**Kick-off: wash-down test cell**

Our research group studies how cable chains in food machinery come clean. We need a closed test cell in which a hygienic cable chain runs to and fro while a small four-axis arm points a water jet at it. We will build five cells a year for our own experiments.

**The test**
- The chain carries eight sample cables, 6 to 11 mm thick. The spray must get at them from all sides, and dirt should find few places to lodge.
- Stroke at least 120 mm, at 300 mm/s.
- The arm carries 1 kg at its nozzle mount, so that we can try other spray heads. It reaches 500 mm from shoulder to nozzle mouth, turns each joint at 20 degrees a second or more, and returns the nozzle to within 10 mm.
- The arm must not sink when power fails.
- We film through the sides and top.

**Surroundings**
- Tap water at 3 bar through 8 mm tube, at most 3 litres a minute. All of it must leave by a drain.
- No open grease or oil where water runs, because we analyse the waste water.
- Supply: 24 V DC, 80 W.
- Opening the cell or pressing a stop button must cut motors and water. They restart only after a deliberate reset.

**Size and handling**
- Floor space 900 x 900 mm, height 1,700 mm, mass 90 kg.
- Whatever is lifted off for access weighs at most 30 kg, for two people.
- A sideways push of 150 N at the top must not tip the cell.

**Making and cost**
A small machine shop makes the parts, and two technicians assemble by hand. Aim for 18,000 dollars a cell, parts and assembly. The budget pays for one small production tool, no more.

## Design

**What the brief loads**

Three cases set the sizes. The first is the arm stretched level with 1 kg at its nose, the second a 150 N push at the top of the cell, the third water on everything inside without grease to protect it. Five cells a year rule out moulds and special cutters except one.

**Spray arm beside the slide, not on it**

An arm on the moving carriage would shift the jet with every stroke, and spraying one fixed spot would need a constant counter-motion. The arm therefore stands on its own box behind the slide. Box and slide share two 30 mm profile beams on pillars, so the whole deck is built and wired on the bench.

**A clear hood that two people can lift**

The hood is 564 x 554 x 760 mm. In 10 mm glass it would weigh about 49 kg; in 6 mm glass about 29 kg, at the limit before vents and edge protection. In 10 mm acrylic it weighs 23 kg and its panes cement together without a frame. They are laser-cut, then annealed so that the edges don't craze under the cement.

The hood stands inside a 174 mm deep acrylic tub, so water that creeps under its edge stays in the tub. A strainer drain is sunk into the floor.

Fifteen cables serve the axes. Fifteen glands in a wet floor would be fifteen possible leaks, so the cables leave over a swan neck in a 75 mm PVC pipe. Its mouth lies 29 mm above the tub's rim: a blocked drain overflows the tub before it reaches the controls. Only the hose passes a floor gland. The control box hangs under the table, with no hole of the tub above it.

**Standing up to a push**

The cell weighs 72 kg plus 4 kg of foot plates, or 745 N. With feet under the legs, 277 mm from the middle, 745 x 277 / 1,530 gives 135 N, which fails. Steel plates carry the feet out diagonally to 369 mm, which gives 180 N for a central weight. The arm sits toward the rear, so I estimate 165 N.

The stand is sawn 45 mm aluminium profile. A welded frame would need a jig and straightening for five pieces a year.

**A chain that bends instead of hinging**

Hinged links have pins and bores that hold dirt. Here open ribs stand on a flexible band, 18.5 mm apart, and the band's own spring holds the arch. Moulding ribs and band in one would leave the fewest seams but needs a large mould. I split them: ribs, brackets and crossbars are printed from nylon powder, and 72 small polyurethane links dovetail between them. Those links take the one tool that we can afford. The price is a seam at each dovetail, and the crossbars add 80 slit pegs that snap into bores in the ribs and brackets.

**Moving the chain dry**

Ball rails and screws want grease. A 10 mm lead screw would also need 1,800 rpm for 300 mm/s. A T5 belt on 18-tooth pulleys moves 90 mm a turn, so 200 rpm is enough, and the carriage slides on polymer liners.

The 2 Nm stepper, set to 1.4 A peak, gives 0.99 Nm; over a pulley radius of 14.3 mm that is 69 N. I rate the slide at 50 N. The chain pulls 151 mm to the side of the guiding rail head and 162 mm above it, while the liners are only 44 mm apart, and the beam that reaches out to it weighs on one side of the carriage. With friction of 0.15 I estimate that only 10 to 15 N remain for the chain. Bringing 2 kg to speed in 20 mm takes 5 N of that. A rubber buffer ends the stroke at 140 mm.

**Joints that hold without a brake**

At the shoulder, 1 kg at 0.554 m makes 5.4 Nm and the arm itself about 7.9, so 13.3 Nm in all. A 20:1 planetary gearbox on the same motor would lift that too, but it is greased inside and needs a brake as well. A worm needs neither.

| Joint | Ratio | Need, Nm | Rated | Stall |
|---|---|---|---|---|
| Base | 50:1 | friction, acceleration | 5 | 6 |
| Shoulder | 50:1 | 13.3 | 16 | 22 |
| Elbow | 38:1 | 4.98 | 6 | 7.5 |
| Wrist | 38:1 | under 2 | 4 | 5 |

The shoulder's stall torque is 1.34 Nm x 50 x 0.33. The low efficiency is the price of locking: lead angles are 4.1 and 4.9 degrees, against a friction angle of about 7.

The worms are hard-anodised aluminium, the wheels PTFE-filled acetal, running dry. A plain helical wheel would touch its worm only at a point. Each wheel is therefore throated and wraps the worm, and its teeth are 2.5 mm thick at the pitch line against 1.3 for the metal thread. At the shoulder's rated torque the tooth force is 16 / 0.03125 = 512 N. I estimate 14 to 24 MPa in the tooth roots, still to be tested. A special hob doesn't pay for twenty wheels a year, so a small ball cutter mills the gaps on five axes.

Needle bearings take the worm's thrust and sealed ball bearings its side load. Discs turn in PTFE liners, so water does not change their play as it would in a polymer that swells. The housings are milled acetal.

**Links and lines**

The links are 2 mm sheet, laser-cut, folded and powder coated. The upper arm is stainless steel, the forearm aluminium: steel would add about 0.3 kg at 0.1 m, or 0.3 Nm, and with a long spray head the elbow has only 0.53 Nm to spare. Elbow and wrist cables and the hose run through a printed duct beside the upper arm and cross shoulder and elbow in loops.

**Stopping motors and water**

The stop button and a reed switch at the hood lie in series. Either drops a relay, turns off a transistor in the motor supply and shuts the normally closed valve. All stay off until reset is pressed.

**Bought parts**

Motors with encoders, bearings, couplings, belt, pulleys, the carriage's liners, switches, valve, fittings and screws are bought.

**Building and servicing**

1. Bolt up the frame, feet and table; cement the tub and fit drain, hose gland and pipe.
2. Push the chain together from the side and tie in the samples.
3. Build each joint with its wheel before its worm. The worm is then screwed in along its axis, since a throated wheel allows no other way.
4. Build arm and slide on the beams, wire them and lower the deck into the tub.
5. Connect the chain, lead the cables down the pipe, close the control box and set the hood on.

For service the hood lifts off, and four bolts from below release the deck once its lines and the chain are undone.

**Check against the brief**

- Five a year, one tool: met; only the band link has a mould.
- Stroke: met, 140 mm. Speed of 300 mm/s: to be tested with the chain's real drag.
- Eight cables: met. Spray access from all sides: missed. The arm stands behind the chain, so the jet reaches the front and the run on the floor only through the open ribs. Before release, fixed nozzles must be added in front of the chain and low beside its floor run; the model doesn't have them yet. Their places and orifices have to be worked out: all jets together may use 3 litres a minute, and only 13 mm lie between the moving plate that drives the chain and the front pane. Cleaning is to be tested. The dovetail seams and the crossbars' pegs are the weak spots; how to close any that hold dirt has to be worked out before release.
- 1 kg payload: met on paper, with its centre up to 50 mm beyond the mount. An elbow rated at 5 Nm would carry it only at the mount itself, since a spray head whose centre lies 20 mm further out asks 5.2 Nm. A centre 50 mm out adds 9.81 x 0.05 = 0.49 Nm and so asks 5.47 of the elbow and 13.8 of the shoulder. They are rated at 6 and 16; the rest is reserve for the arm's estimated weight. Before release their wheels must be tested at those loads.
- Reach: met by the arm itself, 594 mm, but not in every direction with the hood on: its front pane stands 455 mm ahead of the shoulder. Nothing mechanical stops the arm short of the hood; programs must keep clear.
- Joint speed: rated 24 and 30 degrees a second, to be tested under load.
- Return within 10 mm: to be tested. Gear backlash alone allows about 5 mm with the arm straight; ring play adds to it.
- Holding without power: to be tested wet before release. Below a friction of about 0.08 the small worms would creep. Any joint that creeps in the test needs a worm and wheel of finer pitch, which fit the same housing; their thinner teeth must then pass the load test as well.
- View: met through sides and roof.
- Water: flow met by the arm's jet alone, complete drainage missed. 1.77 mm² x 24.5 m/s is 2.6 litres a minute before losses, about 2 after. The feet give the flat floor a slight fall toward its front right corner, and the drain stands as near to that corner as the rails under the table allow. Set 100 mm further from it, the drain would leave 149 mm of floor beyond its flange lower than itself. Here 49 mm still lie lower, and at a fall of 1 in 100 they keep water up to 0.5 mm deep. How to empty this last corner has to be worked out; the model has nothing for it yet. Drainage still has to be tested.
- No open grease: met. The needle bearings therefore run dry and wet, and their life and the gears' wear are untested; an endurance run must settle both before release.
- 24 V, 80 W: 2.9 A at full load is 70 W; to be measured.
- Stop and reset: met in the circuit, to be proved on the first cell.
- Floor 799 x 799 mm, height 1,537 mm, mass 76 kg, hood 23 kg, deck about 15 kg: met.
- Push of 150 N: met by estimate, 165 N; to be tested.
- 18,000 dollars: not costed; parts and assembly hours must be priced before release. Stock profile, laser-cut sheet, printed nylon and the single small mould serve it.

One smaller weakness remains. A rubber strip covers the edge of the base tray's hole, but the lines pass other sheet edges without a grommet. Where the motor leads leave the links, less than 1 mm lies between motor and sheet, too little for one. These edges must be rounded to 0.5 mm before coating, which isn't in the model yet, and the lines checked there for chafing on the first cell.

design.py (build123d, millimetres) builds the pieces and their assembly, and ends with product, the parts list, where each made piece names the folder of its shop programs. Its other words: bodies: what moves as one, the first standing still; joins: how the copies of a body hold; joints: a tree, each at 0 in the pose drawn; stops: copies that meet at the end of a range; loops: pins that close a linkage; couples: gears, screws, belts and cables; cables: drawn only; order: each copy with the way it comes from, and how far; show: about six seconds of the product at work; bends: pressed aside as the other moves; yearly: how many are made in a year; spec: the ratings, loads, sizes and flows of such a product; drives: what moves each axis; tools: tool points with their payload; harnesses: wires and cables with their ends, holds and runs, cut to length. Part 1 of 4:

FILE: design.py
"""Wash-down test cell: a hygienic cable chain on a belt slide, sprayed by a four-axis worm-joint arm under an acrylic hood."""

import math
from collections import defaultdict
from dataclasses import dataclass
from functools import cache

from build123d import *


# Frame and case
FRAME, FRAME_TOP = 600, 752  # height of the stand
FOOT_H, LOW_RAIL_Z = 30, 200
FOOT_PLATE_W, FOOT_PLATE_T, FOOT_REACH = 60, 12, 130  # the feet stand out diagonally, so that a push of 165 N on the hood doesn't tip the cell
GUSSET, GUSSET_W, GUSSET_T, GUSSET_HOLE = 43, 41, 6, 28
TABLE_W, TABLE_D, TABLE_T, TABLE_SCREW_Y = 616, 608, 8, 180
PANE = 10
TABLE_TOP = FRAME_TOP + TABLE_T
FLOOR = TABLE_TOP + PANE
FLOOR_SCREW_Y = 296
TUB_W, TUB_D, TUB_H = 586, 576, 174
HOOD_W, HOOD_D, HOOD_H = 564, 554, 760
VENT_X, VENT_Y, VENT_D, VENT_PITCH, VENT_SIDE, VENT_T = 207, 194, 100, 96, 110, 5
MAT_D, MAT_T = 105, 2
PIPE_AT, PIPE_D, PIPE_WALL, PIPE_LOW, PIPE_TOP = (221, 165), 75, 2, 754, 1000  # the cables' way out of the tub, over a swan neck
ELBOW_D, ELBOW_Z, ELBOW_DOWN, ELBOW_BACK = 80, 1009, 27, 60
DRAIN_AT, DRAIN_MOUTH = (225, -228), 42  # the feet are set to give the floor a slight fall this way
DRAIN_D, DRAIN_BORE, DRAIN_FLANGE, DRAIN_SEAT = 42, 32, (56, 2.5), (56.4, 3)  # G1 1/4, its flange sunk below the floor
HOSE_GLAND_AT, HOSE_GLAND_D, HOSE_D = (-146, 205), 16, 8
FLOOR_FITTINGS = {"Hose gland": (HOSE_GLAND_AT, HOSE_GLAND_D), "Drain": (DRAIN_AT, DRAIN_D)}
GLAND_FLATS, GLAND_CORD, GLAND_GROOVE = {12: 16, 16: 22}, 1.5, (2, 1.15)  # an O-ring seals each fitting to the floor
MAGNET_X, MAGNET_Z, MAGNET_D, MAGNET_L = -30, 820, 6, 20  # hood interlock: a rod magnet potted in the pane, parallel to the reed


@dataclass(frozen=True)
class Profile:
    """A slotted aluminium profile."""
    side: float
    slot: float
    lip: float
    cavity: float
    cavity_deep: float
    slot_deep: float
    core: float
    wall: float


P45 = Profile(45, 10.2, 4.5, 20, 8.5, 12.5, 10.2, 1.7)  # slot 10
P30 = Profile(30, 8.2, 2.1, 16.5, 4.8, 9, 6.8, 1.6)  # slot 8
LEG_XY = (FRAME - P45.side) / 2
LEG_Z = FOOT_H + FOOT_PLATE_T
LEG_L = FRAME_TOP - P45.side - LEG_Z
CROSS_RAIL_L = FRAME - 2 * P45.side

# Slide
STANDOFF_D, STANDOFF_H, STANDOFF_YS = 25, 68, (12, 240)
SUPPORT_X, SUPPORT_FRONT, SUPPORT_REAR = 91, -49, 262
SUPPORT_Z = FLOOR + STANDOFF_H + P30.side / 2
STEADY_AT, STEADY_D = (122, -19), 18
RAIL_Z = SUPPORT_Z + P30.side / 2
RAIL_X0, RAIL_L, RAIL_W, RAIL_H = -206, 338, 54, 18
HEAD_D, HEAD_Y, HEAD_Z, NECK = 10, 20, 27, 3.5
TUNNEL_W, TUNNEL_H = 20, 9  # return run of the belt
RAIL_FOOT, RAIL_GROOVE = 2.5, 3.5
PORT_Y, PORT_Z = 17.5, 6
RAIL_CLAMP_W, RAIL_CLAMP_T, RAIL_CLAMP_Y, RAIL_CLAMP_END = 36, 5, 35, 43
RAIL_CLAMP_HEEL, RAIL_CLAMP_RELIEF = 39, 0.5  # it stands on its heel, so that its lip presses the rail
BLOCK_L, BLOCK_W, BLOCK_H = 52, 74, 44
POCKET_W, POCKET_H, POCKET_DEEP, POCKET_R = 24, 36, 43, 5.5
PULLEY_Z = RAIL_Z + 19
PULLEY_XS = (RAIL_X0 - BLOCK_L / 2, RAIL_X0 + RAIL_L + BLOCK_L / 2)
BELT_PITCH, BELT_W, BELT_BACK, BELT_LAND, BELT_TOOTH = 5, 16, 0.55, 0.42, 1.2  # T5 belt
PULLEY_TEETH, PULLEY_W = 18, 22
PULLEY_R = PULLEY_TEETH * BELT_PITCH / (2 * math.pi)
SHAFT_D, SHAFT_FLAT, BEARING_D, BEARING_W, BEARING_Y = 10, 0.6, 19, 5, 29.5  # bearing 6800
BEARING_PRESS = 0.06  # into acetal
BEARING_SEAT = BEARING_D - BEARING_PRESS
CLIP_GROOVE, CLIP_T = 9.6, 1  # DIN 471
FLANGE_T, MOTOR_PLATE_Y, MOTOR_PLATE_T, MOTOR_PLATE_H, FLANGE_SCREW_Z = 12, 95, 10, 58, 13
CARRIAGE_L, CARRIAGE_W, CARRIAGE_T = 66, 72, 8
CARRIAGE_Z = RAIL_Z + 38
BELT_RIB = CARRIAGE_Z - PULLEY_Z - PULLEY_R - BELT_BACK
SLIDER_L, SLIDER_X, SLIDER_IN, SLIDER_OUT, SLIDER_LOW, SLIDER_MOUTH = 22, 22, 8.5, 16, 6, 8
SLIDER_SCREW_X, SLIDER_SCREW_Y = 5.5, 11
LINER_D, LINER_PLAY, LINER_FLOAT, LINER_GAP, LUG_D, LUG_H = 13, 0.25, 0.4, 70, 3, 0.32
BELT_SCREW_X, BELT_SCREW_Y, BELT_CLAMP_H, BELT_CLAMP_GAP, BELT_TAKE_UP = 6, 12.6, 10, 3, 2
TENSION_LUG_X, TENSION_Z = 10, -13.7  # a screw under the belt draws its two clamps together
OUTRIGGER_FRONT, OUTRIGGER_L, OUTRIGGER_SCREW_Y, POST_L = -188, 228, 22, 84
OUTRIGGER_Z = CARRIAGE_Z + CARRIAGE_T + P30.side / 2
POST_Y = OUTRIGGER_FRONT + P30.side / 2
DRIVER_T, DRIVER_SCREW_ZS = 6, (960, 1012)
HOLDER_T, HOLDER_SCREW, HOLDER_EYE, SWITCH_GAP = 8, (19, 12), (36, 23), 0.5
STROKE = 140  # the rail is longer, but the chain's bend then stands 7 short of the hood
BUFFER_D, BUFFER_H, BUFFER_STUD = 10, 8, 6  # it ends the stroke, on the rear rail head

# Blue chain. It has no pivots: the band between its ribs bends. For a lot of five, ribs and band are made apart and keyed together
RIB_PITCH, RIB_H, RIB_W, STEM = 18.5, 54, 10, 4.6
OUTER_HEAD, INNER_HEAD, INNER_TIP, INNER_WAIST = 18.2, 13, 6.5, 17.5
BAND_H, BAND_Y = 3.6, 2  # polyurethane of 64 Shore D: 1 N m a radian in each link holds the arch, at 4% strain in the bend
KEY_ROOT, KEY_NECK, KEY_H = 1.3, 3.6, 5  # a link's dovetail, from the middle of the rib
KEY_PIP = (4, 0.5, 3)  # length, height and width of the ramped pip that keeps it in its seat
BOSS_REACH, BOSS_LIP, BOSS_H = 4.2, 1, 11
PEG_Y, PEG_D, CROSSBAR_D = 21.5, 5.8, 8
PEG_SEAT, PEG_WALL, PEG_BARB, PEG_BARB_W, PEG_SLIT = (6.8, 2), 0.85, 0.33, 3, 1.2
BRACKET_L, BRACKET_BAR, BRACKET_SCREW_Y, BRACKET_FOOT_X = 38, 5.5, 13, 23
CHAIN_X0, CHAIN_FRONT, CHAIN_W = -228, -250, 158
CHAIN_Y = CHAIN_FRONT + CHAIN_W / 2
CHAIN_SIDE = (CHAIN_W - RIB_W) / 2
CHAIN_BENDS = [0] * 12 + [8.5, 10, 11.5, 12.5, 13, 13.5, 13.5, 13.5, 13, 11.5, 10, 8.5, 7.5, 6, 5, 4.5, 4, 3, 2.5, 2, 1.5, 1.5, 1.5, 2]
CHAIN_MOST = 19.5  # the inner heads meet; the outer ones do when the chain is straight
# Sample cables: diameter, jacket, place across the chain and toward the inside of its loop
SAMPLES = [(10, "#d2602e", -52, 11), (9, "#6f7a78", -32, 11), (11, "#dd6f3c", 2, 11), (8, "#9a6f9c", 28, 12), (6, "#58b050", 50, 13),
           (8, "#e2dfdc", -50, -11), (9, "#c9c4c8", -15, -11), (10, "#d9a08c", 30, -12)]
SAMPLE_END, SAMPLE_ENDS = (20, 32), {-52: (20, 22), 2: (40, 20), 50: (38, 20)}  # past the fixed and the moving crossbar; those named by their place are capped
END_CAP_L, END_CAP_WALL = 14, 1.2
TIE_W, TIE_T, TIE_LOOP, TIE_HEAD = 2.5, 1, (18, 20), 4.5


@dataclass(frozen=True)
class JointSize:
    """A worm joint. Its axis is Z, the worm lies along X below it, and the motor sits on +X."""
    name: str
    bore: float
    radius: float
    width: float
    foot: float
    centres: float
    teeth: int
    shaft: float
    disc: float
    bolt_circle: float
    bolts: int
    bolt_start: float
    ring_height: float
    foot_holes: tuple
    side_hole: tuple
    cavity: float
    hub: float
    spigot: float
    thrust: float
    shoulder: float
    nut_pocket: float
    target: float
    face: float
    pin_angle: float
    pin_length: int
    pressure_angle: float
    root_gap: float
    tooth_reach: float
    radial: float


J20 = JointSize("20", 20, 40, 35, 50, 31, 38, 8, 60, 31, 3, 0, 10.5, (40, 16), (27, -45), 52, 44, 40, 21, 19, 4.8, -105, 13, 90, 35, 15, 1.8, 6.9, 16)
J30 = JointSize("30", 30, 50, 45, 60, 40, 50, 10, 80, 42.5, 4, 45, 12.5, (55, 20), (34, -53), 68, 59, 52, 24, 21, 4.2, -75, 18, 112.5, 45, 15, 1.8, 8.1, BEARING_D)
MODULE, WORM_RUN_OUT = 1.25, 6
THROAT_RIM_GAP, THROAT_ROOT_R, THROAT_BACKLASH = 0.6, 0.4, 0.12  # each wheel wraps its worm, whose wide root gap leaves the polymer teeth thick
LEAD = math.pi * MODULE
RING_T, RING_PILOT, RING_EDGE, DISC_PILOT = 4, 4, 5, 1.5
RING_LINER_T, RING_LINER_PROUD, RING_LINER_EDGE, RING_LINER_PRESS = 1.5, 0.5, 3, 0.05  # the sliding element between ring and disc
SPIGOT_PLAY, RING_PLAY, HUB_GAP = 0.07, 0.15, 0.3  # across the spigot, under each flange and at each end of the hub
BUSH_PLAY = 0.5  # the worm passes its bush without touching
RADIAL_DEEP, RADIAL_LEDGE, RADIAL_RELIEF = BEARING_W + 0.3, 1.5, 0.5  # the ball bearing's pocket in each bush
PIN_D, LINK_PIN_L = 4, 10  # spring pins carry the torque from wheel to discs and on to the link
STIFF_RING_T, STIFF_RING_HEIGHT, COVER_T, COVER_PILOT = 9, 19.5, 6, 8.5
NUT_POCKET = 7.3
THRUST_T, PLUG_D, PLUG_COLLAR, WORM_OUT, WORM_JOURNAL = 5.75, 14, 8.5, 12, RADIAL_DEEP  # collar, thrust bearing and journal
SWITCH_L = 45
TARGET_T, TARGET_GAP, TARGET_PIN, TARGET_PIN_ANGLES = 4, 0.6, (2, 8), (30, 150)  # half a ring on the wheel's hub
ADAPTER_SCREW = (15.3, 4)
ADAPTER_PANEL = 1
HUB_D, HUB_L, SPIDER_T, COUPLING_ROOM, BUSH_NOSE_D, PILOT_H = 18, 8, 7, 19.5, 22, 2


@dataclass(frozen=True)
class MotorSize:
    """A stepper's NEMA flange, and the adapter that takes it."""
    name: str
    side: float
    pitch: float
    pilot: float
    screw: int
    shaft: float
    adapter: float
    adapter_side: float


M42 = MotorSize("42", 42.3, 31, 22, 3, 5, 30, 42.7)  # NEMA 17
M56 = MotorSize("56", 56.4, 47.14, 38.1, 4, 8, 40, 57)  # NEMA 23
MOTOR_CAPS, MOTOR_L, ENCODER_D, ENCODER_L, MOTOR_CORNER = (8, 9), 44, 34, 14, 3.5
ELBOW_MOTOR_L = 48  # the next longer stack, inside the upper arm
SOCKET_ZS, SOCKET_H, LEAD_Z = (-32, -50), 13, 12
SEALED_D, SEALED_L, SEALED_FLANGE, OUTLET_Z, OUTLET_R = 55, 100, 5, -88, 37

# Arm
BOX_W, BOX_FRONT, BOX_REAR, BOX_LOW, BOX_TOP, BOX_T = 152, 44, 262, 834, 932, 3
BOX_SCREW_YS, BOX_FRONT_SCREW_Z, TRAY_H, TRAY_HOLE = (70, 215), 846, 30, (112, 80, 20)
TRAY_EDGING = (1.5, 5)  # thickness of the rubber strip round the tray's hole, and its grip on the sheet
SHEET, BEND_R = 2, 2
COAT_ROOM, TRAY_ROOM = 0.15, 0.4  # a side, for the powder coat and the brake's scatter
A1_Y, A2_Z = 188, 1040
A1_Z = BOX_TOP - BOX_T - J30.width / 2
TURRET_Z = A1_Z + J30.width / 2 + STIFF_RING_HEIGHT
CHEEK_L, CHEEK_H = 82, 46
GROMMET_XS, GROMMET_Z, GROMMET_D, GROMMET_BORE = (-16, 0, 16), 22, 12, 7.5
CABLE_CLIP_D, CABLE_CLIP_T, CABLE_CLIP_REACH, CABLE_CLIP_DROP = 7, 1.2, 11.5, 8
UPPER_ARM, FOREARM = 250, 200
YAW, LEAN, ELBOW, WRIST = -22, 1, 92, 48
LINK_IN, LINK_BACK, LINK_EDGE, FOOT_SHIM, RING_ROOM = 43, 24, 22, 3, 42
LINK_SCREW = (51, 15)  # into the adapter: back from the next axis, off the link's middle
SPACER_D, SPACER_L, SPACER_Y = 8, LINK_IN - 2 * COAT_ROOM, 14
TIE_HOLES_X, TIE_HOLE_PITCH, TIE_HOLE_D, LEAD_HOLE_D = 121, 7, 3.2, 14


@dataclass(frozen=True)
class Link:
    """A folded channel along X, whose cranked ears reach over the discs of the joint before it."""
    length: float
    joint: JointSize
    ear: float
    crank_from: float
    crank_angle: float
    web_from: float
    spacer: float


UPPER = Link(UPPER_ARM, J30, 28, 48.5, 45, 74, 95)
FORE = Link(FOREARM, J20, 23, 42, 30, 62, 64)
FORK_L, FORK_T, FORK_KNEE, FORK_NOSE, FORK_H, FORK_EYE = 100, 5, 80, 13, 27, 22
NOZZLE_L, NOZZLE_D, NOZZLE_COLLAR, NOZZLE_TIP_D, ORIFICE = 40, 22, 9, 15, 1.5
G18_D, G18_PITCH = 9.73, 0.907  # G1/8
FITTING_AXIS, FITTING_REACH, FITTING_STUD = 15, 23.5, 12
GUIDE_PITCH, GUIDE_W, GUIDE_H, GUIDE_WALL, GUIDE_BAR, GUIDE_LINKS = 17, 32, 16, 3.6, 10, 11  # the black chain
GUIDE_FROM, GUIDE_Z, CLIP_LINK, CLIP_L, CLIP_WALL, CLIP_SCREW_Y = 17, -57, 3, 15, 2.5, 15.5
GUIDE_PIN_D, GUIDE_PIN_H, GUIDE_RAMP = 4, 0.9, (-2.3, 0.5)  # a ramp on each pin spreads the eyes of the link before
GUIDE_FOOT_SCREW = (41, 17)  # its lowest link is screwed to the upper arm's ear

# Controls under the table
CHASSIS_X, CHASSIS_Y, CHASSIS_W, CHASSIS_D, CHASSIS_H, CHASSIS_BRIM, CHASSIS_SCREW_Y = 22, 126, 256, 200, 140, 18, 60  # no hole of the tub lies over it
LID_SCREW_X = 118
BOARD_W, BOARD_D, BOARD_T, BOARD_LIFT, BOARD_HOLES = 200, 130, 1.6, 8, [(x, y) for x in (-95, 0, 95) for y in (-60, 60)]
BOARD_Y = -27
COMB_W, COMB_T, COMB_H, COMB_PITCH, COMB_SCREW = 14, 2.5, 6, 10, 34  # strain relief, a bridge for each axis
BOX_COMB, DECK_COMB_Y, DECK_COMB_DROP = (57, -85), 185, 15
TRUNK_ENTRY, TRUNK_HOLE, TRUNK_BORE, TRUNK_GROMMET_D = (101, 62), 35, 28, 42  # the axes' cables come in from below, behind a drip loop
CHANNEL_XS, CARRIER_Y = range(-70, 70, 32), 22
CARRIER_L, CARRIER_W, HEADER, CHIP = 20.3, 15.2, 2.5, (9.7, 4.4, 1.2)  # a stepper driver's carrier
SINK_SIDE, SINK_H, SINK_FOOT, SINK_FIN, SINK_FINS = 9, 12, 2, 1, 4  # the heat sink on the shoulder's driver
AXIS_PINS = ["M{}B2", "M{}B1", "M{}A1", "M{}A2", "ENC{}A", "ENC{}B", "GND", "+5V", "GND", "+24V_AUX", "GND", "HOME{}"]
PANEL_Z = -60
# Side, place and thread
PANEL_PARTS = {"Supply socket": (1, -27, 16), "Data socket": (1, 8, 16), "Stop gland": (1, -80, 12), "Valve gland": (-1, -80, 12), "Interlock gland": (-1, -27, 12)}
VALVE_AT, VALVE_SCREW_X, VALVE_DROP, VALVE_PORT = (-190, 3), 21, 62, 32
STOP_Z, STOP_L, STOP_SIDE, STOP_DEEP, STOP_SCREW = 620, 106, 68, 52, 42  # on the front of the right leg
STOP_BUTTON_X, RESET_BUTTON_X = 22, -28

CLINCH_HOLE = 5.4  # self-clinching nut M4
COARSE = {3: 0.5, 4: 0.7, 5: 0.8, 6: 1.0, 8: 1.25, 12: 1.75}
UP, DOWN = (0, 0, 1), (0, 0, -1)
ON_FLOOR = (Align.CENTER, Align.CENTER, Align.MIN)
BOTH = (-1, 1)


@dataclass(frozen=True)
class Drilled:
    """A drilled hole. thread: the depth that is tapped; seat: a counterbore's diameter and depth; sink: a countersink's diameter."""
    at: tuple
    along: tuple
    d: float
    depth: float
    through: bool = False
    thread: float = 0
    fine: float = 0
    seat: tuple = ()
    sink: float = 0

    @property
    def pitch(self):
        return self.fine or COARSE[self.d]

    @property
    def drill(self):
        return math.floor((self.d - self.pitch) * 20 + 0.5) / 20 if self.thread else self.d


def at(origin, z=UP, x=None):
    return Plane(origin=origin, z_dir=z, x_dir=x).location


def polar(r, angle):
    return r * math.cos(math.radians(angle)), r * math.sin(math.radians(angle))


def circle_of(d, count, start=0):
    return [polar(d / 2, start + 360 * k / count) for k in range(count)]


def corners(w, h):
    return [(x * w / 2, y * h / 2) for x in BOTH for y in BOTH]


def rod(d, length, start, along=UP, mode=Mode.ADD):
    with Locations(at(start, along)):
        Cylinder(d / 2, length, align=ON_FLOOR, mode=mode)


def block(xs, ys, zs, mode=Mode.ADD):
    with Locations(tuple(sum(span) / 2 for span in (xs, ys, zs))):
        Box(*(abs(b - a) for a, b in (xs, ys, zs)), mode=mode)


def outline(points, radius=0):
    """A face through the points, with its corners rounded: one radius for all, or one for each."""
    face = Face(Wire.make_polygon([(x, y, 0) for x, y in points]))
    for point, r in zip(points, radius if isinstance(radius, list) else [radius] * len(points)):
        if r:
            face = face.fillet_2d(r, [face.vertices().sort_by_distance((*point, 0))[0]])
    return face if face.normal_at().Z > 0 else -face


def spin(outer, inner=(), mode=Mode.ADD, place=Location()):
    """Revolves a turned section about Z; outer and inner are (radius, z) from the lower end up."""
    inner = list(inner) or [(0, outer[0][1]), (0, outer[-1][1])]
    points = list(dict.fromkeys([*outer, *inner[::-1]]))
    add(place * Solid.revolve(Plane.XZ * outline(points), 360, Axis.Z), mode=mode)


def drill(holes):
    for h in holes:
        r = h.drill / 2
        mouth = [(h.d / 2, 0)]
        if h.seat:
            mouth = [(h.seat[0] / 2, 0), (h.seat[0] / 2, h.seat[1]), (h.d / 2, h.seat[1])]
        if h.sink:
            mouth = [(h.sink / 2, 0), (h.d / 2, (h.sink - h.d) / 2)]
        if h.through:
            floor = [(h.d / 2, h.depth)]
        else:
            floor = [(h.d / 2, h.thread), (r, h.thread)] * bool(h.thread) + [(r, h.depth), (0, h.depth + 0.6 * r)]
        spin(mouth + floor, mode=Mode.SUBTRACT, place=at(h.at, h.along))


def folded(points, t=SHEET, r=BEND_R):
    """The section of a folded sheet that lies to the left of the line through the points."""
    p = [Vector(*q) for q in points]
    ways = [(b - a).normalized() for a, b in zip(p, p[1:])]
    lefts = [Vector(-w.Y, w.X) for w in ways]
    mitres = [lefts[0], *((a + b) / (1 + a.dot(b)) for a, b in zip(lefts, lefts[1:])), lefts[-1]]
    turns = [a.cross(b).Z > 0 for a, b in zip(ways, ways[1:])]
    other = [tuple(q + m * t)[:2] for q, m in zip(p, mitres)]
    radii = [0, *(r + t * left for left in turns), 0, 0, *(r + t * (not left) for left in turns[::-1]), 0]
    return outline([*points, *other[::-1]], radii)


def mirrored(half):
    """A whole outline from its half at +X."""
    return list(dict.fromkeys([*half, *((-x, y) for x, y in half[::-1])]))


def turned_by(points, angle):
    c, s = polar(1, angle)
    return [(x * c - y * s, x * s + y * c) for x, y in points]


# Frame and case

@cache
def profile_section(p):
    h, floor = p.side / 2, p.side / 2 - p.slot_deep
    groove = mirrored([(p.slot / 2, h), (p.slot / 2, h - p.lip), (p.cavity / 2, h - p.lip), (p.cavity / 2, h - p.cavity_deep), (p.cavity / 2 - p.slot_deep + p.cavity_deep, floor)])
    a, b = p.cavity / 2 + p.wall, h - p.wall
    tail = [(a, a + 1.9), (6.6, 8.5), (8.5, 6.6), (a + 1.9, a)] if p is P45 else [(a, a)]
    ear = mirrored([(0.9, 4), (0.9, 6.2), (1.7, 7), (1.7, 8.3)])
    with BuildSketch() as section:
        RectangleRounded(p.side, p.side, p.side / 15)
        Circle(p.core / 2, mode=Mode.SUBTRACT)
        for angle in range(0, 360, 90):
            add(outline(turned_by(groove, angle)), mode=Mode.SUBTRACT)
            add(outline(turned_by([*tail, (b, a), (b, b), (a, b)], angle), 0.6), mode=Mode.SUBTRACT)
            if p is P45:
                add(outline(turned_by(ear, angle)), mode=Mode.SUBTRACT)
    return section.face()


def cross_hole(p, z, screw, along=(0, -1, 0)):
    """A screw across a profile; its head lies on the floor of the slot."""
    clear, head = {4: (4.5, 0), 6: (6.6, 11), 8: (9, 14), 12: (13, 19)}[screw]
    return Drilled((-along[0] * p.side / 2, -along[1] * p.side / 2, z), along, clear, p.side, through=True, seat=(head, p.slot_deep) if head else ())


def core_thread(p, z, along):
    return Drilled((0, 0, z), along, 12 if p is P45 else 8, 30, through=True, thread=30)


def profile_bar(p, length, holes):
    with BuildPart() as bar:
        extrude(profile_section(p), amount=length)
        drill(holes)
    return bar.part


SUPPORT_L = SUPPORT_REAR - SUPPORT_FRONT
BARS = {
    "leg": (P45, LEG_L, [core_thread(P45, 0, UP), core_thread(P45, LEG_L, DOWN), cross_hole(P45, LOW_RAIL_Z - LEG_Z, 12)]),
    "side_rail": (P45, FRAME, [cross_hole(P45, FRAME / 2 + s * LEG_XY, 12) for s in BOTH]),
    "cross_rail": (P45, CROSS_RAIL_L, [core_thread(P45, 0, UP), core_thread(P45, CROSS_RAIL_L, DOWN)]),
    "support": (P30, SUPPORT_L, [*(cross_hole(P30, SUPPORT_REAR - y, 6) for y in STANDOFF_YS), *(cross_hole(P30, SUPPORT_REAR - y, 4, (-1, 0, 0)) for y in BOX_SCREW_YS)]),
    "outrigger": (P30, OUTRIGGER_L, [*(cross_hole(P30, OUTRIGGER_FRONT + OUTRIGGER_L + s * OUTRIGGER_SCREW_Y, 6) for s in BOTH), cross_hole(P30, OUTRIGGER_L - P30.side / 2, 8, (0, 1, 0))]),
    "post": (P30, POST_L, [core_thread(P30, 0, UP)]),
}


def make_leg():
    return profile_bar(*BARS["leg"])


def make_side_rail():
    return profile_bar(*BARS["side_rail"])


def make_cross_rail():
    return profile_bar(*BARS["cross_rail"])


def make_support():
    return profile_bar(*BARS["support"])


def make_outrigger():
    return profile_bar(*BARS["outrigger"])


def make_post():
    return profile_bar(*BARS["post"])


FOOT_PLATE_HOLES = [Drilled((FOOT_REACH, 0, FOOT_PLATE_T), DOWN, 12, FOOT_PLATE_T, through=True, thread=FOOT_PLATE_T)]


def make_foot_plate():
    with BuildPart() as plate:
        with BuildSketch():
            SlotCenterPoint((FOOT_REACH / 2, 0), (FOOT_REACH, 0), FOOT_PLATE_W)
            Circle(6.5, mode=Mode.SUBTRACT)
        extrude(amount=FOOT_PLATE_T)
        drill(FOOT_PLATE_HOLES)
    return plate.part


STANDOFF_SPOTS = [(s * SUPPORT_X, y) for s in BOTH for y in STANDOFF_YS]
TABLE_SCREW_SPOTS = corners(2 * LEG_XY, 2 * TABLE_SCREW_Y)
CHASSIS_SCREW_SPOTS = corners(CHASSIS_W + CHASSIS_BRIM + 4, 2 * CHASSIS_SCREW_Y)
VALVE_SCREW_SPOTS = [(VALVE_AT[0] + s * VALVE_SCREW_X, VALVE_AT[1]) for s in BOTH]
CHAIN_FOOT_SPOTS = [(CHAIN_X0 - BRACKET_FOOT_X, CHAIN_Y + s * CHAIN_SIDE) for s in BOTH]
TABLE_HOLES = [
    *(Drilled((x, y, TABLE_T), DOWN, 6.6, TABLE_T, through=True, sink=13.6) for x, y in TABLE_SCREW_SPOTS),
    *(Drilled((0, s * FLOOR_SCREW_Y, TABLE_T), DOWN, 5, TABLE_T, through=True, thread=TABLE_T) for s in BOTH),
    *(Drilled((CHASSIS_X + x, CHASSIS_Y + y, TABLE_T), DOWN, 4, TABLE_T, through=True, thread=TABLE_T) for x, y in CHASSIS_SCREW_SPOTS),
    *(Drilled((x, y, TABLE_T), DOWN, 4, TABLE_T, through=True, thread=TABLE_T) for x, y in VALVE_SCREW_SPOTS),
]
TUB_FLOOR_HOLES = [Drilled((x, y, 0), UP, 4.5, PANE, through=True) for x, y in CHAIN_FOOT_SPOTS] + [Drilled((0, s * FLOOR_SCREW_Y, 0), UP, 5.5, PANE, through=True) for s in BOTH]


def make_table():
    with BuildPart() as table:
        with BuildSketch():
            RectangleRounded(TABLE_W, TABLE_D, 3)
            for spot, d in [(PIPE_AT, PIPE_D + 2), *((spot, thread + 19) for spot, thread in FLOOR_FITTINGS.values()), *((spot, 9) for spot in [*STANDOFF_SPOTS, STEADY_AT])]:
                with Locations(spot):
                    Circle(d / 2, mode=Mode.SUBTRACT)
            with Locations(*CHAIN_FOOT_SPOTS):
                Circle(6, mode=Mode.SUBTRACT)
        extrude(amount=TABLE_T)
        drill(TABLE_HOLES)
    return table.part


def make_tub_floor():
    with BuildPart() as floor:
        with BuildSketch():
            RectangleRounded(TABLE_W, TABLE_D, 3)
            for spot, d in [(PIPE_AT, PIPE_D + 0.2), *((spot, thread + 0.4) for spot, thread in FLOOR_FITTINGS.values()), *((spot, 9) for spot in [*STANDOFF_SPOTS, STEADY_AT])]:
                with Locations(spot):
                    Circle(d / 2, mode=Mode.SUBTRACT)
        extrude(amount=PANE)
        rod(*DRAIN_SEAT, (*DRAIN_AT, PANE), DOWN, Mode.SUBTRACT)
        drill(TUB_FLOOR_HOLES)
    return floor.part


def pane(width, height):
    with BuildPart() as sheet:
        with BuildSketch():
            Rectangle(width, height, align=(Align.CENTER, Align.MIN))
        extrude(amount=PANE)
    return sheet.part


def make_tub_front():
    return pane(TUB_W, TUB_H)


def make_tub_side():
    return pane(TUB_D - 2 * PANE, TUB_H)


def make_hood_front():
    return pane(HOOD_W, HOOD_H)


def make_hood_back():
    with BuildPart() as back:
        add(pane(HOOD_W, HOOD_H))
        with Locations((-MAGNET_X, MAGNET_Z - FLOOR - MAGNET_D / 2)):
            Box(MAGNET_L + 0.2, MAGNET_D + 1.5, PANE, align=(Align.CENTER, Align.MIN, Align.MIN), mode=Mode.SUBTRACT)
    return back.part


def make_hood_side():
    return pane(HOOD_D - 2 * PANE, HOOD_H - PANE)


ROOF_HOLES = [Drilled((s * VENT_X + x, VENT_Y + y, PANE), DOWN, 4.5, PANE, through=True) for s in BOTH for x, y in corners(VENT_PITCH, VENT_PITCH)]


def make_hood_roof():
    with BuildPart() as roof:
        with BuildSketch():
            Rectangle(HOOD_W, HOOD_D - 2 * PANE)
            with Locations(*((s * VENT_X, VENT_Y) for s in BOTH)):
                Circle(VENT_D / 2, mode=Mode.SUBTRACT)
        extrude(amount=PANE)
        drill(ROOF_HOLES)
    return roof.part


def make_vent_frame():
    with BuildPart() as frame:
        with BuildSketch():
            RectangleRounded(VENT_SIDE, VENT_SIDE, 4)
            Circle(VENT_D / 2, mode=Mode.SUBTRACT)
            for angle in (0, 60, 120):  # bars over the mat
                Rectangle(VENT_D + 2, 3, rotation=angle)
            with GridLocations(VENT_PITCH, VENT_PITCH, 2, 2):
                Circle(2.25, mode=Mode.SUBTRACT)
        extrude(amount=VENT_T)
        rod(MAT_D + 0.6, MAT_T, (0, 0, 0), mode=Mode.SUBTRACT)
    return frame.part


def make_vent_mat():
    with BuildPart() as mat:
        rod(MAT_D, MAT_T, (0, 0, 0))
    return mat.part


def make_pipe():
    with BuildPart() as pipe:
        with BuildSketch():
            Circle(PIPE_D / 2)
            Circle(PIPE_D / 2 - PIPE_WALL, mode=Mode.SUBTRACT)
        extrude(amount=PIPE_TOP - PIPE_LOW)
    return pipe.part


# Slide

def bar_section(d, low, high, edge=0.5):
    return [(d / 2 - edge, low), (d / 2, low + edge), (d / 2, high - edge), (d / 2 - edge, high)]


def bore_section(d, low, high, edge=0.5):
    return [(d / 2 + edge, low), (d / 2, low + edge), (d / 2, high - edge), (d / 2 + edge, high)]


SEAL_SEAT = (13.4, 1.6)  # O-ring 9 x 2 round the floor bolt
FLOOR_BOLT_HOLE = Drilled((0, 0, 0), UP, 8, 21, thread=16, seat=SEAL_SEAT)
PILLARS = {
    "standoff": (STANDOFF_D, STANDOFF_H, [FLOOR_BOLT_HOLE, Drilled((0, 0, STANDOFF_H), DOWN, 6, 17, thread=13)]),
    "steady": (STEADY_D, RAIL_Z - FLOOR, [FLOOR_BOLT_HOLE]),
    "spacer": (SPACER_D, SPACER_L, [Drilled((0, 0, 0), UP, 4, 13, thread=10), Drilled((0, 0, SPACER_L), DOWN, 4, 13, thread=10)]),
}


def pillar(d, length, holes):
    with BuildPart() as round_bar:
        spin(bar_section(d, 0, length))
        drill(holes)
    return round_bar.part


def make_standoff():
    return pillar(*PILLARS["standoff"])


def make_steady():
    return pillar(*PILLARS["steady"])


def make_spacer():
    return pillar(*PILLARS["spacer"])


def rail_section():
    """The maker's stock double rail, size 10-40."""
    edge = RAIL_W / 2
    with BuildSketch() as section:
        add(outline(mirrored([(TUNNEL_W / 2, TUNNEL_H), (TUNNEL_W / 2, 0), (edge, 0), (edge, RAIL_FOOT), (edge - RAIL_GROOVE, RAIL_FOOT),
                              (edge - RAIL_GROOVE, RAIL_FOOT + RAIL_GROOVE), (edge, RAIL_FOOT + RAIL_GROOVE), (edge, RAIL_H)]), 0.5))
        for s in BOTH:
            with Locations((s * HEAD_Y, HEAD_Z)):
                Circle(HEAD_D / 2)
                Rectangle(NECK, HEAD_Z - RAIL_H, align=(Align.CENTER, Align.MAX))
            with Locations((s * 12.5, 13.5)):
                RectangleRounded(22, 4, 1, mode=Mode.SUBTRACT)  # hollow chambers
    return section.face()


def buffer_x():
    return CARRIAGE_X + STROKE + (CARRIAGE_L + BUFFER_D) / 2


def rail_holes():
    ports = [Drilled((s * PORT_Y, PORT_Z, z), way, 5, 22, thread=18) for s in BOTH for z, way in ((0, UP), (RAIL_L, DOWN))]
    return [*ports, Drilled((HEAD_Y, HEAD_Z + HEAD_D / 2, buffer_x() - RAIL_X0), (0, -1, 0), 4, 8.2, thread=6.8)]


def make_rail():
    with BuildPart() as rail:
        extrude(rail_section(), amount=RAIL_L)
        drill(rail_holes())
    return rail.part


RAIL_CLAMP_HOLES = [Drilled((0, RAIL_CLAMP_Y, RAIL_CLAMP_T), DOWN, 5.5, RAIL_CLAMP_T, through=True)]
RAIL_CLAMP_TIP, RAIL_CLAMP_STEP = RAIL_W / 2 - RAIL_GROOVE + 0.7, RAIL_W / 2 + 0.2


def make_rail_clamp():
    with BuildPart() as clamp:
        across = (-RAIL_CLAMP_W / 2, RAIL_CLAMP_W / 2)
        block(across, (RAIL_CLAMP_TIP, RAIL_CLAMP_END), (0, RAIL_CLAMP_T))
        block(across, (RAIL_CLAMP_TIP, RAIL_CLAMP_STEP), (0, RAIL_FOOT), Mode.SUBTRACT)
        block(across, (RAIL_CLAMP_TIP, RAIL_CLAMP_HEEL), (0, RAIL_CLAMP_RELIEF), Mode.SUBTRACT)
        drill(RAIL_CLAMP_HOLES)
    return clamp.part


BLOCK_SCREW_Z, BLOCK_SCREW_SEAT = RAIL_Z + PORT_Z - PULLEY_Z, 6
END_BLOCK_HOLES = [
    *(Drilled((-BLOCK_L / 2, s * PORT_Y, BLOCK_SCREW_Z), (1, 0, 0), 5.5, BLOCK_L, through=True, seat=(9.5, BLOCK_SCREW_SEAT)) for s in BOTH),
    *(Drilled((HOLDER_SCREW[0], s * BLOCK_W / 2, k * HOLDER_SCREW[1]), (0, -s, 0), 4, 12.5, thread=10) for s in BOTH for k in BOTH),
    Drilled((0, BLOCK_W / 2, 0), (0, -1, 0), BEARING_D - 3, BLOCK_W, through=True),
]


def pulley_pocket():
    return Plane.YZ.offset(BLOCK_L / 2) * outline(mirrored([(POCKET_W / 2, -POCKET_H / 2), (POCKET_W / 2, POCKET_H / 2)]), POCKET_R)


def make_end_block():
    with BuildPart() as end:
        Box(BLOCK_L, BLOCK_W, BLOCK_H)
        extrude(pulley_pocket(), amount=-POCKET_DEEP, mode=Mode.SUBTRACT)
        for s in BOTH:
            spin([(BEARING_SEAT / 2, BEARING_Y), *bore_section(BEARING_SEAT, BEARING_Y, BLOCK_W / 2)[2:]], mode=Mode.SUBTRACT, place=at((0, 0, 0), (0, s, 0)))
        drill(END_BLOCK_HOLES)
    return end.part


DRIVE_SHAFT_END = MOTOR_PLATE_Y + MOTOR_PLATE_T - M56.adapter + WORM_OUT
CLIP_Y, PULLEY_FLAT_L, END_FLAT_L = BEARING_Y + BEARING_W, 12, 9
CLIP_SPANS = [sorted((s * CLIP_Y, s * (CLIP_Y + CLIP_T + 0.1))) for s in BOTH]


def shaft_section(end):
    return bar_section(SHAFT_D + 0.01, -BLOCK_W / 2, end)  # k5 in the bearings


def shaft_flats(end):
    return [(-PULLEY_FLAT_L / 2, PULLEY_FLAT_L / 2)] + [(end - END_FLAT_L, end + 1)] * (end > BLOCK_W / 2)


def pulley_shaft(end):
    with BuildPart() as shaft:
        spin(shaft_section(end))
        for low, high in CLIP_SPANS:
            spin([(SHAFT_D, low), (SHAFT_D, high)], [(CLIP_GROOVE / 2, low), (CLIP_GROOVE / 2, high)], Mode.SUBTRACT)
        for span in shaft_flats(end):
            block((SHAFT_D / 2 - SHAFT_FLAT, SHAFT_D), (-SHAFT_D, SHAFT_D), span, Mode.SUBTRACT)
    return shaft.part


def make_drive_shaft():
    return pulley_shaft(DRIVE_SHAFT_END)


def make_idler_shaft():
    return pulley_shaft(BLOCK_W / 2)


FLANGE_X = -BLOCK_L / 2 - FLANGE_T
FLANGE_SCREW_X = FLANGE_X + 5.5
MOTOR_FLANGE_HOLES = [
    *(Drilled((FLANGE_X, s * PORT_Y, BLOCK_SCREW_Z), (1, 0, 0), 5.5, FLANGE_T, through=True, seat=(9.5, BLOCK_SCREW_SEAT)) for s in BOTH),
    *(Drilled((FLANGE_SCREW_X, MOTOR_PLATE_Y, s * FLANGE_SCREW_Z), (0, -1, 0), 4, 15, thread=12) for s in BOTH),
]
MOTOR_PLATE_HOLES = [
    *(Drilled((FLANGE_SCREW_X, s * FLANGE_SCREW_Z, MOTOR_PLATE_T), DOWN, 4.5, MOTOR_PLATE_T, through=True) for s in BOTH),
    *(Drilled((x, y, MOTOR_PLATE_T), DOWN, M56.screw, MOTOR_PLATE_T, through=True, thread=MOTOR_PLATE_T) for x, y in corners(M56.pitch, M56.pitch)),
]


def make_motor_flange():
    with BuildPart() as flange:
        block((FLANGE_X, -BLOCK_L / 2), (-BLOCK_W / 2, MOTOR_PLATE_Y), (-BLOCK_H / 2, BLOCK_H / 2))
        drill(MOTOR_FLANGE_HOLES)
    return flange.part


def make_motor_plate():
    with BuildPart() as plate:
        block((FLANGE_X, MOTOR_PLATE_H / 2), (-MOTOR_PLATE_H / 2, MOTOR_PLATE_H / 2), (0, MOTOR_PLATE_T))
        spin([(M56.pilot / 2 + 0.05, 0), *bore_section(M56.pilot + 0.1, 0, MOTOR_PLATE_T)[2:]], mode=Mode.SUBTRACT)
        drill(MOTOR_PLATE_HOLES)
    return plate.part


SWITCH_HOLDER_HOLES = [Drilled((*HOLDER_EYE, HOLDER_T), DOWN, 8, HOLDER_T, through=True, thread=HOLDER_T, fine=1), *(Drilled((HOLDER_SCREW[0], s * HOLDER_SCREW[1], HOLDER_T), DOWN, 4.5, HOLDER_T, through=True) for s in BOTH)]


def make_switch_holder():
    x, z = HOLDER_EYE
    with BuildPart() as holder:
        extrude(outline([(12, -19), (x - 9, -19), (x + 8, 10), (x + 8, z + 14), (x - 9, z + 14), (x - 9, 19), (12, 19)], 2), amount=HOLDER_T)
        drill(SWITCH_HOLDER_HOLES)
    return holder.part


SLIDER_SCREW_SPOTS = [(x + s * SLIDER_SCREW_X, y) for x, y in corners(2 * SLIDER_X, 2 * (HEAD_Y + SLIDER_SCREW_Y)) for s in BOTH]
BELT_SCREW_SPOTS = corners(2 * BELT_SCREW_X, 2 * BELT_SCREW_Y)
SLIDER_SCREW_SEAT, BELT_SCREW_SEAT = 4.4, 3.4
BELT_SLOTS = [(6, BELT_SCREW_SEAT), (3.4, CARRIAGE_T)]  # width and depth, for head and shank
CARRIAGE_HOLES = [
    *(Drilled((x, y, CARRIAGE_T), DOWN, 4.5, CARRIAGE_T, through=True, seat=(7.6, SLIDER_SCREW_SEAT) if abs(x) < SLIDER_X else ()) for x, y in SLIDER_SCREW_SPOTS),
    *(Drilled((0, s * OUTRIGGER_SCREW_Y, CARRIAGE_T), DOWN, 6, CARRIAGE_T, through=True, thread=CARRIAGE_T) for s in BOTH),
]


def belt_slots(width):
    with BuildSketch(Plane.XY.offset(CARRIAGE_T)) as slots:
        with Locations(*BELT_SCREW_SPOTS):
            SlotCenterToCenter(BELT_TAKE_UP, width)
    return slots.sketch.faces().sort_by(Axis.X)


def make_carriage_plate():
    with BuildPart() as plate:
        Box(CARRIAGE_L, CARRIAGE_W, CARRIAGE_T, align=ON_FLOOR)
        block((-CARRIAGE_L / 2, CARRIAGE_L / 2), (-BELT_W / 2, BELT_W / 2), (-BELT_RIB, 0))  # the belt is clamped against this rib
        for width, depth in BELT_SLOTS:
            extrude(belt_slots(width), amount=-depth, mode=Mode.SUBTRACT)
        drill(CARRIAGE_HOLES)
    return plate.part


SLIDER_TOP = CARRIAGE_Z - RAIL_Z - HEAD_Z
SLIDER_HOLES = [*(Drilled((SLIDER_SCREW_Y, SLIDER_TOP, s * SLIDER_SCREW_X), (0, -1, 0), 4, 13, thread=10.5) for s in BOTH), Drilled((0, SLIDER_TOP, 0), (0, -1, 0), LUG_D + 0.2, SLIDER_TOP, through=True)]


def liner_mouth():
    return outline([(0, 0), polar(LINER_D, -90 - LINER_GAP / 2), polar(LINER_D, -90 + LINER_GAP / 2)])


def bearing_housing_outline():
    return outline([(-SLIDER_IN, -SLIDER_LOW), (SLIDER_OUT, -SLIDER_LOW), (SLIDER_OUT, SLIDER_TOP), (-SLIDER_IN, SLIDER_TOP)], 1)


def make_bearing_housing():
    with BuildPart() as housing:
        extrude(bearing_housing_outline(), amount=SLIDER_L / 2, both=True)
        rod(LINER_D, SLIDER_L, (0, 0, -SLIDER_L / 2), mode=Mode.SUBTRACT)
        block((-SLIDER_MOUTH / 2, SLIDER_MOUTH / 2), (-SLIDER_LOW, 0), (-SLIDER_L, SLIDER_L), Mode.SUBTRACT)
        drill(SLIDER_HOLES)
    return housing.part


def liner(side_play):
    bore = HEAD_D + LINER_PLAY
    with BuildPart() as shell:
        with BuildSketch():
            Circle(LINER_D / 2)
            if side_play:
                SlotOverall(bore + side_play, bore, mode=Mode.SUBTRACT)
            else:
                Circle(bore / 2, mode=Mode.SUBTRACT)
            with PolarLocations(bore / 2 - 0.5, 2, 55, 140):  # dirt grooves
                Circle(0.9, mode=Mode.SUBTRACT)
            add(liner_mouth(), mode=Mode.SUBTRACT)
        extrude(amount=SLIDER_L / 2, both=True)
        rod(LUG_D, 1, (0, LINER_D / 2 + LUG_H, 0), (0, -1, 0))  # the open shell is pinched to go in, and the lug springs into its hole
    return shell.part


def make_fixed_liner():
    return liner(0)


def make_floating_liner():
    return liner(LINER_FLOAT)

def make_belt_clamp():
    """Holds one end of the belt by six teeth."""
    land, start = -BELT_RIB - BELT_BACK - BELT_LAND, BELT_CLAMP_GAP / 2
    with BuildPart() as clamp:
        block((start, CARRIAGE_L / 2 - 2), (-BELT_W / 2 - 2.5, BELT_W / 2 + 2.5), (-BELT_CLAMP_H, 0))
        block((start, TENSION_LUG_X), (-BELT_SCREW_Y - 4.5, BELT_SCREW_Y + 4.5), (-5.5, 0))
        block((start, TENSION_LUG_X), (-7, 7), (TENSION_Z - 4.8, 0))
        block((-CARRIAGE_L, CARRIAGE_L), (-BELT_W / 2 - 0.3, BELT_W / 2 + 0.3), (land, 0), Mode.SUBTRACT)
        with BuildSketch(Plane.XZ):
            with Locations(*(((k + 0.5) * BELT_PITCH, land) for k in range(6))):
                add(outline(mirrored([(1.5, 0), (1, -BELT_TOOTH - 0.15)])))
        extrude(amount=BELT_W / 2 + 0.3, both=True, mode=Mode.SUBTRACT)
        drill(Drilled((x, y, 0), DOWN, 4, BELT_CLAMP_H, through=True) for x, y in BELT_SCREW_SPOTS)  # for heat-set inserts M3
        drill([Drilled((TENSION_LUG_X, 0, TENSION_Z), (-1, 0, 0), 4.5, TENSION_LUG_X, through=True)])
    return clamp.part


# Blue chain: X runs along it, Y toward the inside of its loop

def chain_path(bends):
    """Middle (x, z) of the band and heading at each link, from the fixed end; every fourth link is a twin rib."""
    x, z, heading, reach = CHAIN_X0, FLOOR + RIB_H / 2 + BAND_Y, 0, RIB_PITCH
    links = [(x, z, heading)]
    for k, bend in enumerate(bends, 1):
        before = polar(reach, heading)
        heading, reach = heading + bend, RIB_PITCH / (2 if k % 4 else 1)
        after = polar(reach, heading)
        x, z = x + before[0] + after[0], z + before[1] + after[1]
        links.append((x, z, heading))
    return links


CHAIN_END_X, CHAIN_END_Z = chain_path(CHAIN_BENDS)[-1][0], chain_path(CHAIN_BENDS)[-1][1] + BAND_Y
CARRIAGE_X = CHAIN_END_X - BRACKET_L + P30.side / 2
DRIVER_PLATE_HOLES = [
    *(Drilled((CHAIN_Y + y, CHAIN_END_Z + z, 0), UP, 4.5, DRIVER_T, through=True) for y, z in corners(2 * CHAIN_SIDE, 2 * BRACKET_SCREW_Y)),
    *(Drilled((POST_Y, z, 0), UP, 5.5, DRIVER_T, through=True) for z in DRIVER_SCREW_ZS),
]


def make_driver_plate():
    with BuildPart() as plate:
        block((CHAIN_FRONT - 4, CHAIN_FRONT + CHAIN_W + 4), (OUTRIGGER_Z - P30.side / 2, CHAIN_END_Z + RIB_H / 2), (0, DRIVER_T))
        fillet(plate.edges().filter_by(Axis.Z), 2)
        drill(DRIVER_PLATE_HOLES)
    return plate.part


@cache
def rib():
    top = RIB_H / 2
    half = [(OUTER_HEAD / 2, -top), (OUTER_HEAD / 2, 3.5 - top), (STEM / 2, 9.5 - top), (STEM / 2, INNER_WAIST - 4), (INNER_HEAD / 2, INNER_WAIST - 1), (INNER_HEAD / 2, INNER_WAIST + 0.5), (INNER_TIP / 2, top)]
    radii = [0.9, 3, 4, 1, 1.5, 1.5, 1]
    with BuildPart() as one:
        extrude(outline(mirrored(half), radii + radii[::-1]), amount=RIB_W / 2, both=True)
        chamfer(one.edges().group_by(Axis.Z)[0] + one.edges().group_by(Axis.Z)[-1], 0.6)
    return one.part


def band(notch):
    """The band from one rib to the next, with a notched dovetail at each end."""
    end, (length, high, _) = RIB_PITCH / 2 - KEY_ROOT, KEY_PIP
    half = [(RIB_PITCH / 2 - KEY_NECK, BAND_H / 2), (end, KEY_H / 2)]
    with BuildPart() as link:
        extrude(outline(mirrored([*half, *((x, -y) for x, y in half[::-1])]), [2, 0.4, 0.4, 2] * 2), amount=RIB_W / 2, both=True)
        for s in BOTH:
            extrude(Plane.XZ * outline([(s * end, -length / 2), (s * (end - high), 0), (s * end, length / 2)], [0, 1, 0]), amount=notch / 2, both=True, mode=Mode.SUBTRACT)
    return link.part


def make_band_link():
    return band(KEY_H)


def keyed_rib(ways):
    """A rib whose stem swells at the band, with a dovetail seat toward each of the ways."""
    half = [(STEM / 2 - 1, BOSS_H / 2 + 1), (STEM / 2 + 0.8, KEY_H / 2 + BOSS_LIP), (BOSS_REACH, BAND_H / 2 + BOSS_LIP)]
    with BuildPart() as keyed:
        add(rib())
        extrude(Pos(0, BAND_Y) * outline(mirrored([*half, *((x, -y) for x, y in half[::-1])]), [0, 3, 0] * 4), amount=RIB_W / 2, both=True)
        with Locations(*((way * RIB_PITCH / 2, BAND_Y) for way in ways)):
            add(band(KEY_PIP[2]), mode=Mode.SUBTRACT)
    return keyed.part


def bridge(start, end):
    """Two recessed webs that make neighbouring ribs one: at the band and at the outer heads."""
    for span in ((BAND_Y - BAND_H / 2, BAND_Y + BAND_H / 2), (-RIB_H / 2, 3 - RIB_H / 2)):
        block((start, end), span, (2 - RIB_W / 2, RIB_W / 2 - 2))


PEG_HOLES = [Drilled((x, y, s * RIB_W / 2), (0, 0, -s), PEG_D, RIB_W / 2, through=True, seat=PEG_SEAT) for x, y in corners(RIB_PITCH, 2 * PEG_Y) for s in BOTH]


def make_chain_rib():
    return keyed_rib(BOTH)


def make_twin_rib():
    with BuildPart() as link:
        for way in BOTH:
            add(Pos(way * RIB_PITCH / 2, 0) * keyed_rib([way]))
        bridge(-RIB_PITCH / 2, RIB_PITCH / 2)
        drill(PEG_HOLES)
    return link.part


def end_bracket(way):
    """A two-pane frame and the chain's first or last rib; way is the side on which the frame lies."""
    near = (RIB_PITCH - PEG_SEAT[0]) / 2 - PEG_WALL
    with BuildPart() as bracket:
        with BuildSketch():
            with Locations((way * (BRACKET_L + near) / 2, 0)):
                RectangleRounded(BRACKET_L - near, RIB_H, 1)
            with Locations(*((way * BRACKET_FOOT_X, s * (RIB_H / 2 - BRACKET_BAR + BAND_H / 2) / 2) for s in BOTH)):
                RectangleRounded(2 * (BRACKET_L - BRACKET_BAR - BRACKET_FOOT_X), RIB_H / 2 - BRACKET_BAR - BAND_H / 2, 1, mode=Mode.SUBTRACT)
        extrude(amount=RIB_W / 2, both=True)
        add(Pos(-way * RIB_PITCH / 2, 0) * keyed_rib([-way]))
        bridge(-RIB_PITCH / 2, RIB_PITCH / 2)
        drill(PEG_HOLES)
        if way > 0:
            drill(Drilled((BRACKET_L, s * BRACKET_SCREW_Y, 0), (-1, 0, 0), 4.5, BRACKET_BAR, through=True) for s in BOTH)
        else:
            drill([Drilled((-BRACKET_FOOT_X, -RIB_H / 2, 0), (0, 1, 0), 4.5, BRACKET_BAR, through=True)])
    return bracket.part


def make_fixed_bracket():
    return end_bracket(-1)


def make_moving_bracket():
    return end_bracket(1)


def snap_peg():
    r, neck = PEG_D / 2, RIB_W - PEG_SEAT[1]
    tip = (r - 0.4, neck + 1.8)
    with BuildPart() as peg:
        spin([(r + PEG_BARB, neck), (r + PEG_BARB, neck + 0.3), tip])
        block((-PEG_D, PEG_D), (-PEG_BARB_W / 2, PEG_BARB_W / 2), (0, RIB_W), Mode.INTERSECT)
        spin([(r - 0.05, 0), (r - 0.05, neck), tip])
        block((-PEG_SLIT / 2, PEG_SLIT / 2), (-PEG_D, PEG_D), (0.5, RIB_W), Mode.SUBTRACT)
    return peg.part


def make_crossbar():
    inside = CHAIN_SIDE - RIB_W / 2
    with BuildPart() as bar:
        rod(CROSSBAR_D, 2 * inside - 2, (0, PEG_Y, 1 - inside))
        for s in BOTH:
            with BuildSketch(Plane.XY.offset(s * inside)):
                with Locations((0, PEG_Y)):
                    SlotCenterToCenter(RIB_PITCH, CROSSBAR_D + 1)
            extrude(amount=-s * 5)
            rod(CROSSBAR_D - 1, PEG_Y - 0.15, (0, 0.15, s * (inside - CROSSBAR_D / 2)), (0, 1, 0))  # half of the upright
            for k in BOTH:
                add(at((k * RIB_PITCH / 2, PEG_Y, s * inside), (0, 0, s), (1, 0, 0)) * snap_peg())
    return bar.part


# Worm joints

def ring_spots(j):
    return circle_of(2 * (j.radius - RING_EDGE), 6, 30)


def output_spots(j):
    return circle_of(j.bolt_circle, j.bolts, j.bolt_start)


def tie_spots(j):
    return circle_of(j.bolt_circle, j.bolts, j.bolt_start + 180 / j.bolts)


def pin_spots(j):
    return [polar(j.bolt_circle / 2, s * j.pin_angle) for s in BOTH]


def worm_d(j):
    return 2 * j.centres - MODULE * j.teeth


def lead_angle(j):
    return math.degrees(math.atan(MODULE / worm_d(j)))


def bush_from(j):
    return j.shoulder + THRUST_T


def hub_end(j):
    return j.width / 2 - RING_PILOT - HUB_GAP


def switch_z(j):
    return -(j.face + 1 + TARGET_T) / 2


def housing_holes(j):
    top = j.width / 2
    holes = [Drilled((x, y, s * top), (0, 0, -s), 4, 10.6, thread=9.2) for x, y in ring_spots(j) for s in BOTH]
    holes += [Drilled((s * j.radius, y - j.centres, z), (-s, 0, 0), 3, 8.5, thread=7) for y, z in corners(*(2 * v for v in ADAPTER_SCREW)) for s in BOTH]
    holes += [Drilled((x, -j.foot, z), (0, 1, 0), 4, 14, thread=11) for x, z in corners(*j.foot_holes)]
    holes += [Drilled((j.radius, 0, switch_z(j)), (-1, 0, 0), 8, j.radius - j.cavity / 2 + 1, through=True, thread=j.radius - j.cavity / 2, fine=1)]
    holes += [Drilled((k * j.side_hole[0], j.side_hole[1], s * top), (0, 0, -s), 4, 11, thread=9.5) for k in BOTH for s in BOTH]
    return holes


def housing_outline(j):
    with BuildSketch() as side:
        Circle(j.radius)
        Rectangle(2 * j.radius, j.foot, align=(Align.CENTER, Align.MAX))
        fillet(side.vertices().group_by(Axis.Y)[0], 1)
    return side.face()


def joint_housing(j):
    worm_axis = at((0, -j.centres, 0), (1, 0, 0))
    seat, floor = j.thrust + 1, -bush_from(j) - PLUG_COLLAR
    with BuildPart() as housing:
        extrude(housing_outline(j), amount=j.width / 2, both=True)
        spin(bore_section(j.cavity, -j.width / 2, j.width / 2), mode=Mode.SUBTRACT)
        spin([(PLUG_D / 2, -j.radius), (PLUG_D / 2, floor), (seat / 2, floor), *bore_section(seat, 0, j.radius)[2:]], mode=Mode.SUBTRACT, place=worm_axis)
        drill(housing_holes(j))
    return housing.part


def make_housing_20():
    return joint_housing(J20)


def make_housing_30():
    return joint_housing(J30)


def worm_section(j):
    tip, root, journal = worm_d(j) / 2 + MODULE, worm_d(j) / 2 - 1.25 * MODULE - 0.05, j.shaft / 2 - 0.02
    shoulder, thread = j.shoulder - 0.02, j.shoulder - WORM_RUN_OUT
    half = [(tip, thread - 2), (root, thread + 1), (root, shoulder), (journal, shoulder)]
    ends = bar_section(2 * journal, -bush_from(j) - WORM_JOURNAL, j.radius + WORM_OUT)
    return [*ends[:2], *((r, -z) for r, z in half[::-1]), *half, *ends[2:]]


def worm(j):
    """A right-hand worm of one start along Z, with a tooth toward +X at its middle."""
    root, deep = worm_d(j) / 2 - 1.25 * MODULE, 2.25 * MODULE + 0.2
    flank = j.root_gap / 2 + deep * math.tan(math.radians(j.pressure_angle))
    gap = Plane.XZ * outline([(root, -j.root_gap / 2), (root + deep, -flank), (root + deep, flank), (root, j.root_gap / 2)])
    turn = Solid.sweep(gap, Edge.make_helix(LEAD, LEAD, root), is_frenet=True)
    with BuildPart() as shaft:
        spin(worm_section(j), place=Rot(0, 0, 100))
        for k in range(-4, 5):
            add(Pos(0, 0, (k - 0.5) * LEAD) * turn, mode=Mode.SUBTRACT)
        end = j.radius + WORM_OUT
        block((j.shaft / 2 - SHAFT_FLAT, j.shaft), (-j.shaft, j.shaft), (end - END_FLAT_L, end), Mode.SUBTRACT)
    return shaft.part


def make_worm_20():
    return worm(J20)


def make_worm_30():
    return worm(J30)


def wheel_section(j):
    end, tip = hub_end(j), j.cavity / 2 - THROAT_RIM_GAP
    outer = [(tip, j.face / 2), (j.hub / 2, j.face / 2), (j.hub / 2, end - 0.3), (j.hub / 2 - 0.3, end)]
    pilot = (j.spigot - SPIGOT_PLAY) / 2 + 0.02
    inner = [(j.bore / 2, end - DISC_PILOT), (pilot, end - DISC_PILOT), (pilot, end)]
    return [[*((r, -z) for r, z in half[::-1]), *half] for half in (outer, inner)]


def wheel_holes(j):
    holes = [Drilled((x, y, hub_end(j)), DOWN, d, 2 * hub_end(j), through=True) for spots, d in ((tie_spots(j), 4.2), (pin_spots(j), PIN_D)) for x, y in spots]
    return holes + [Drilled((*polar(j.hub / 2, j.target + angle), switch_z(j)), (*polar(-1, j.target + angle), 0), TARGET_PIN[0], 5.5) for angle in TARGET_PIN_ANGLES]


def target_holes(j):
    r = j.cavity / 2 - TARGET_GAP
    return [Drilled((*polar(r, angle), TARGET_T / 2), (*polar(-1, angle), 0), TARGET_PIN[0], r - j.hub / 2 + 0.5, through=True) for angle in TARGET_PIN_ANGLES]


def home_target(j):
    """The switch sees it on one side of home and not on the other, so the controller knows which way to turn."""
    with BuildPart() as target:
        with BuildSketch():
            Circle(j.cavity / 2 - TARGET_GAP)
            Circle(j.hub / 2, mode=Mode.SUBTRACT)
            Rectangle(j.cavity, j.cavity, align=(Align.CENTER, Align.MAX), mode=Mode.SUBTRACT)
        extrude(amount=TARGET_T)
        drill(target_holes(j))
    return target.part


def make_home_target_20():
    return home_target(J20)


def make_home_target_30():
    return home_target(J30)
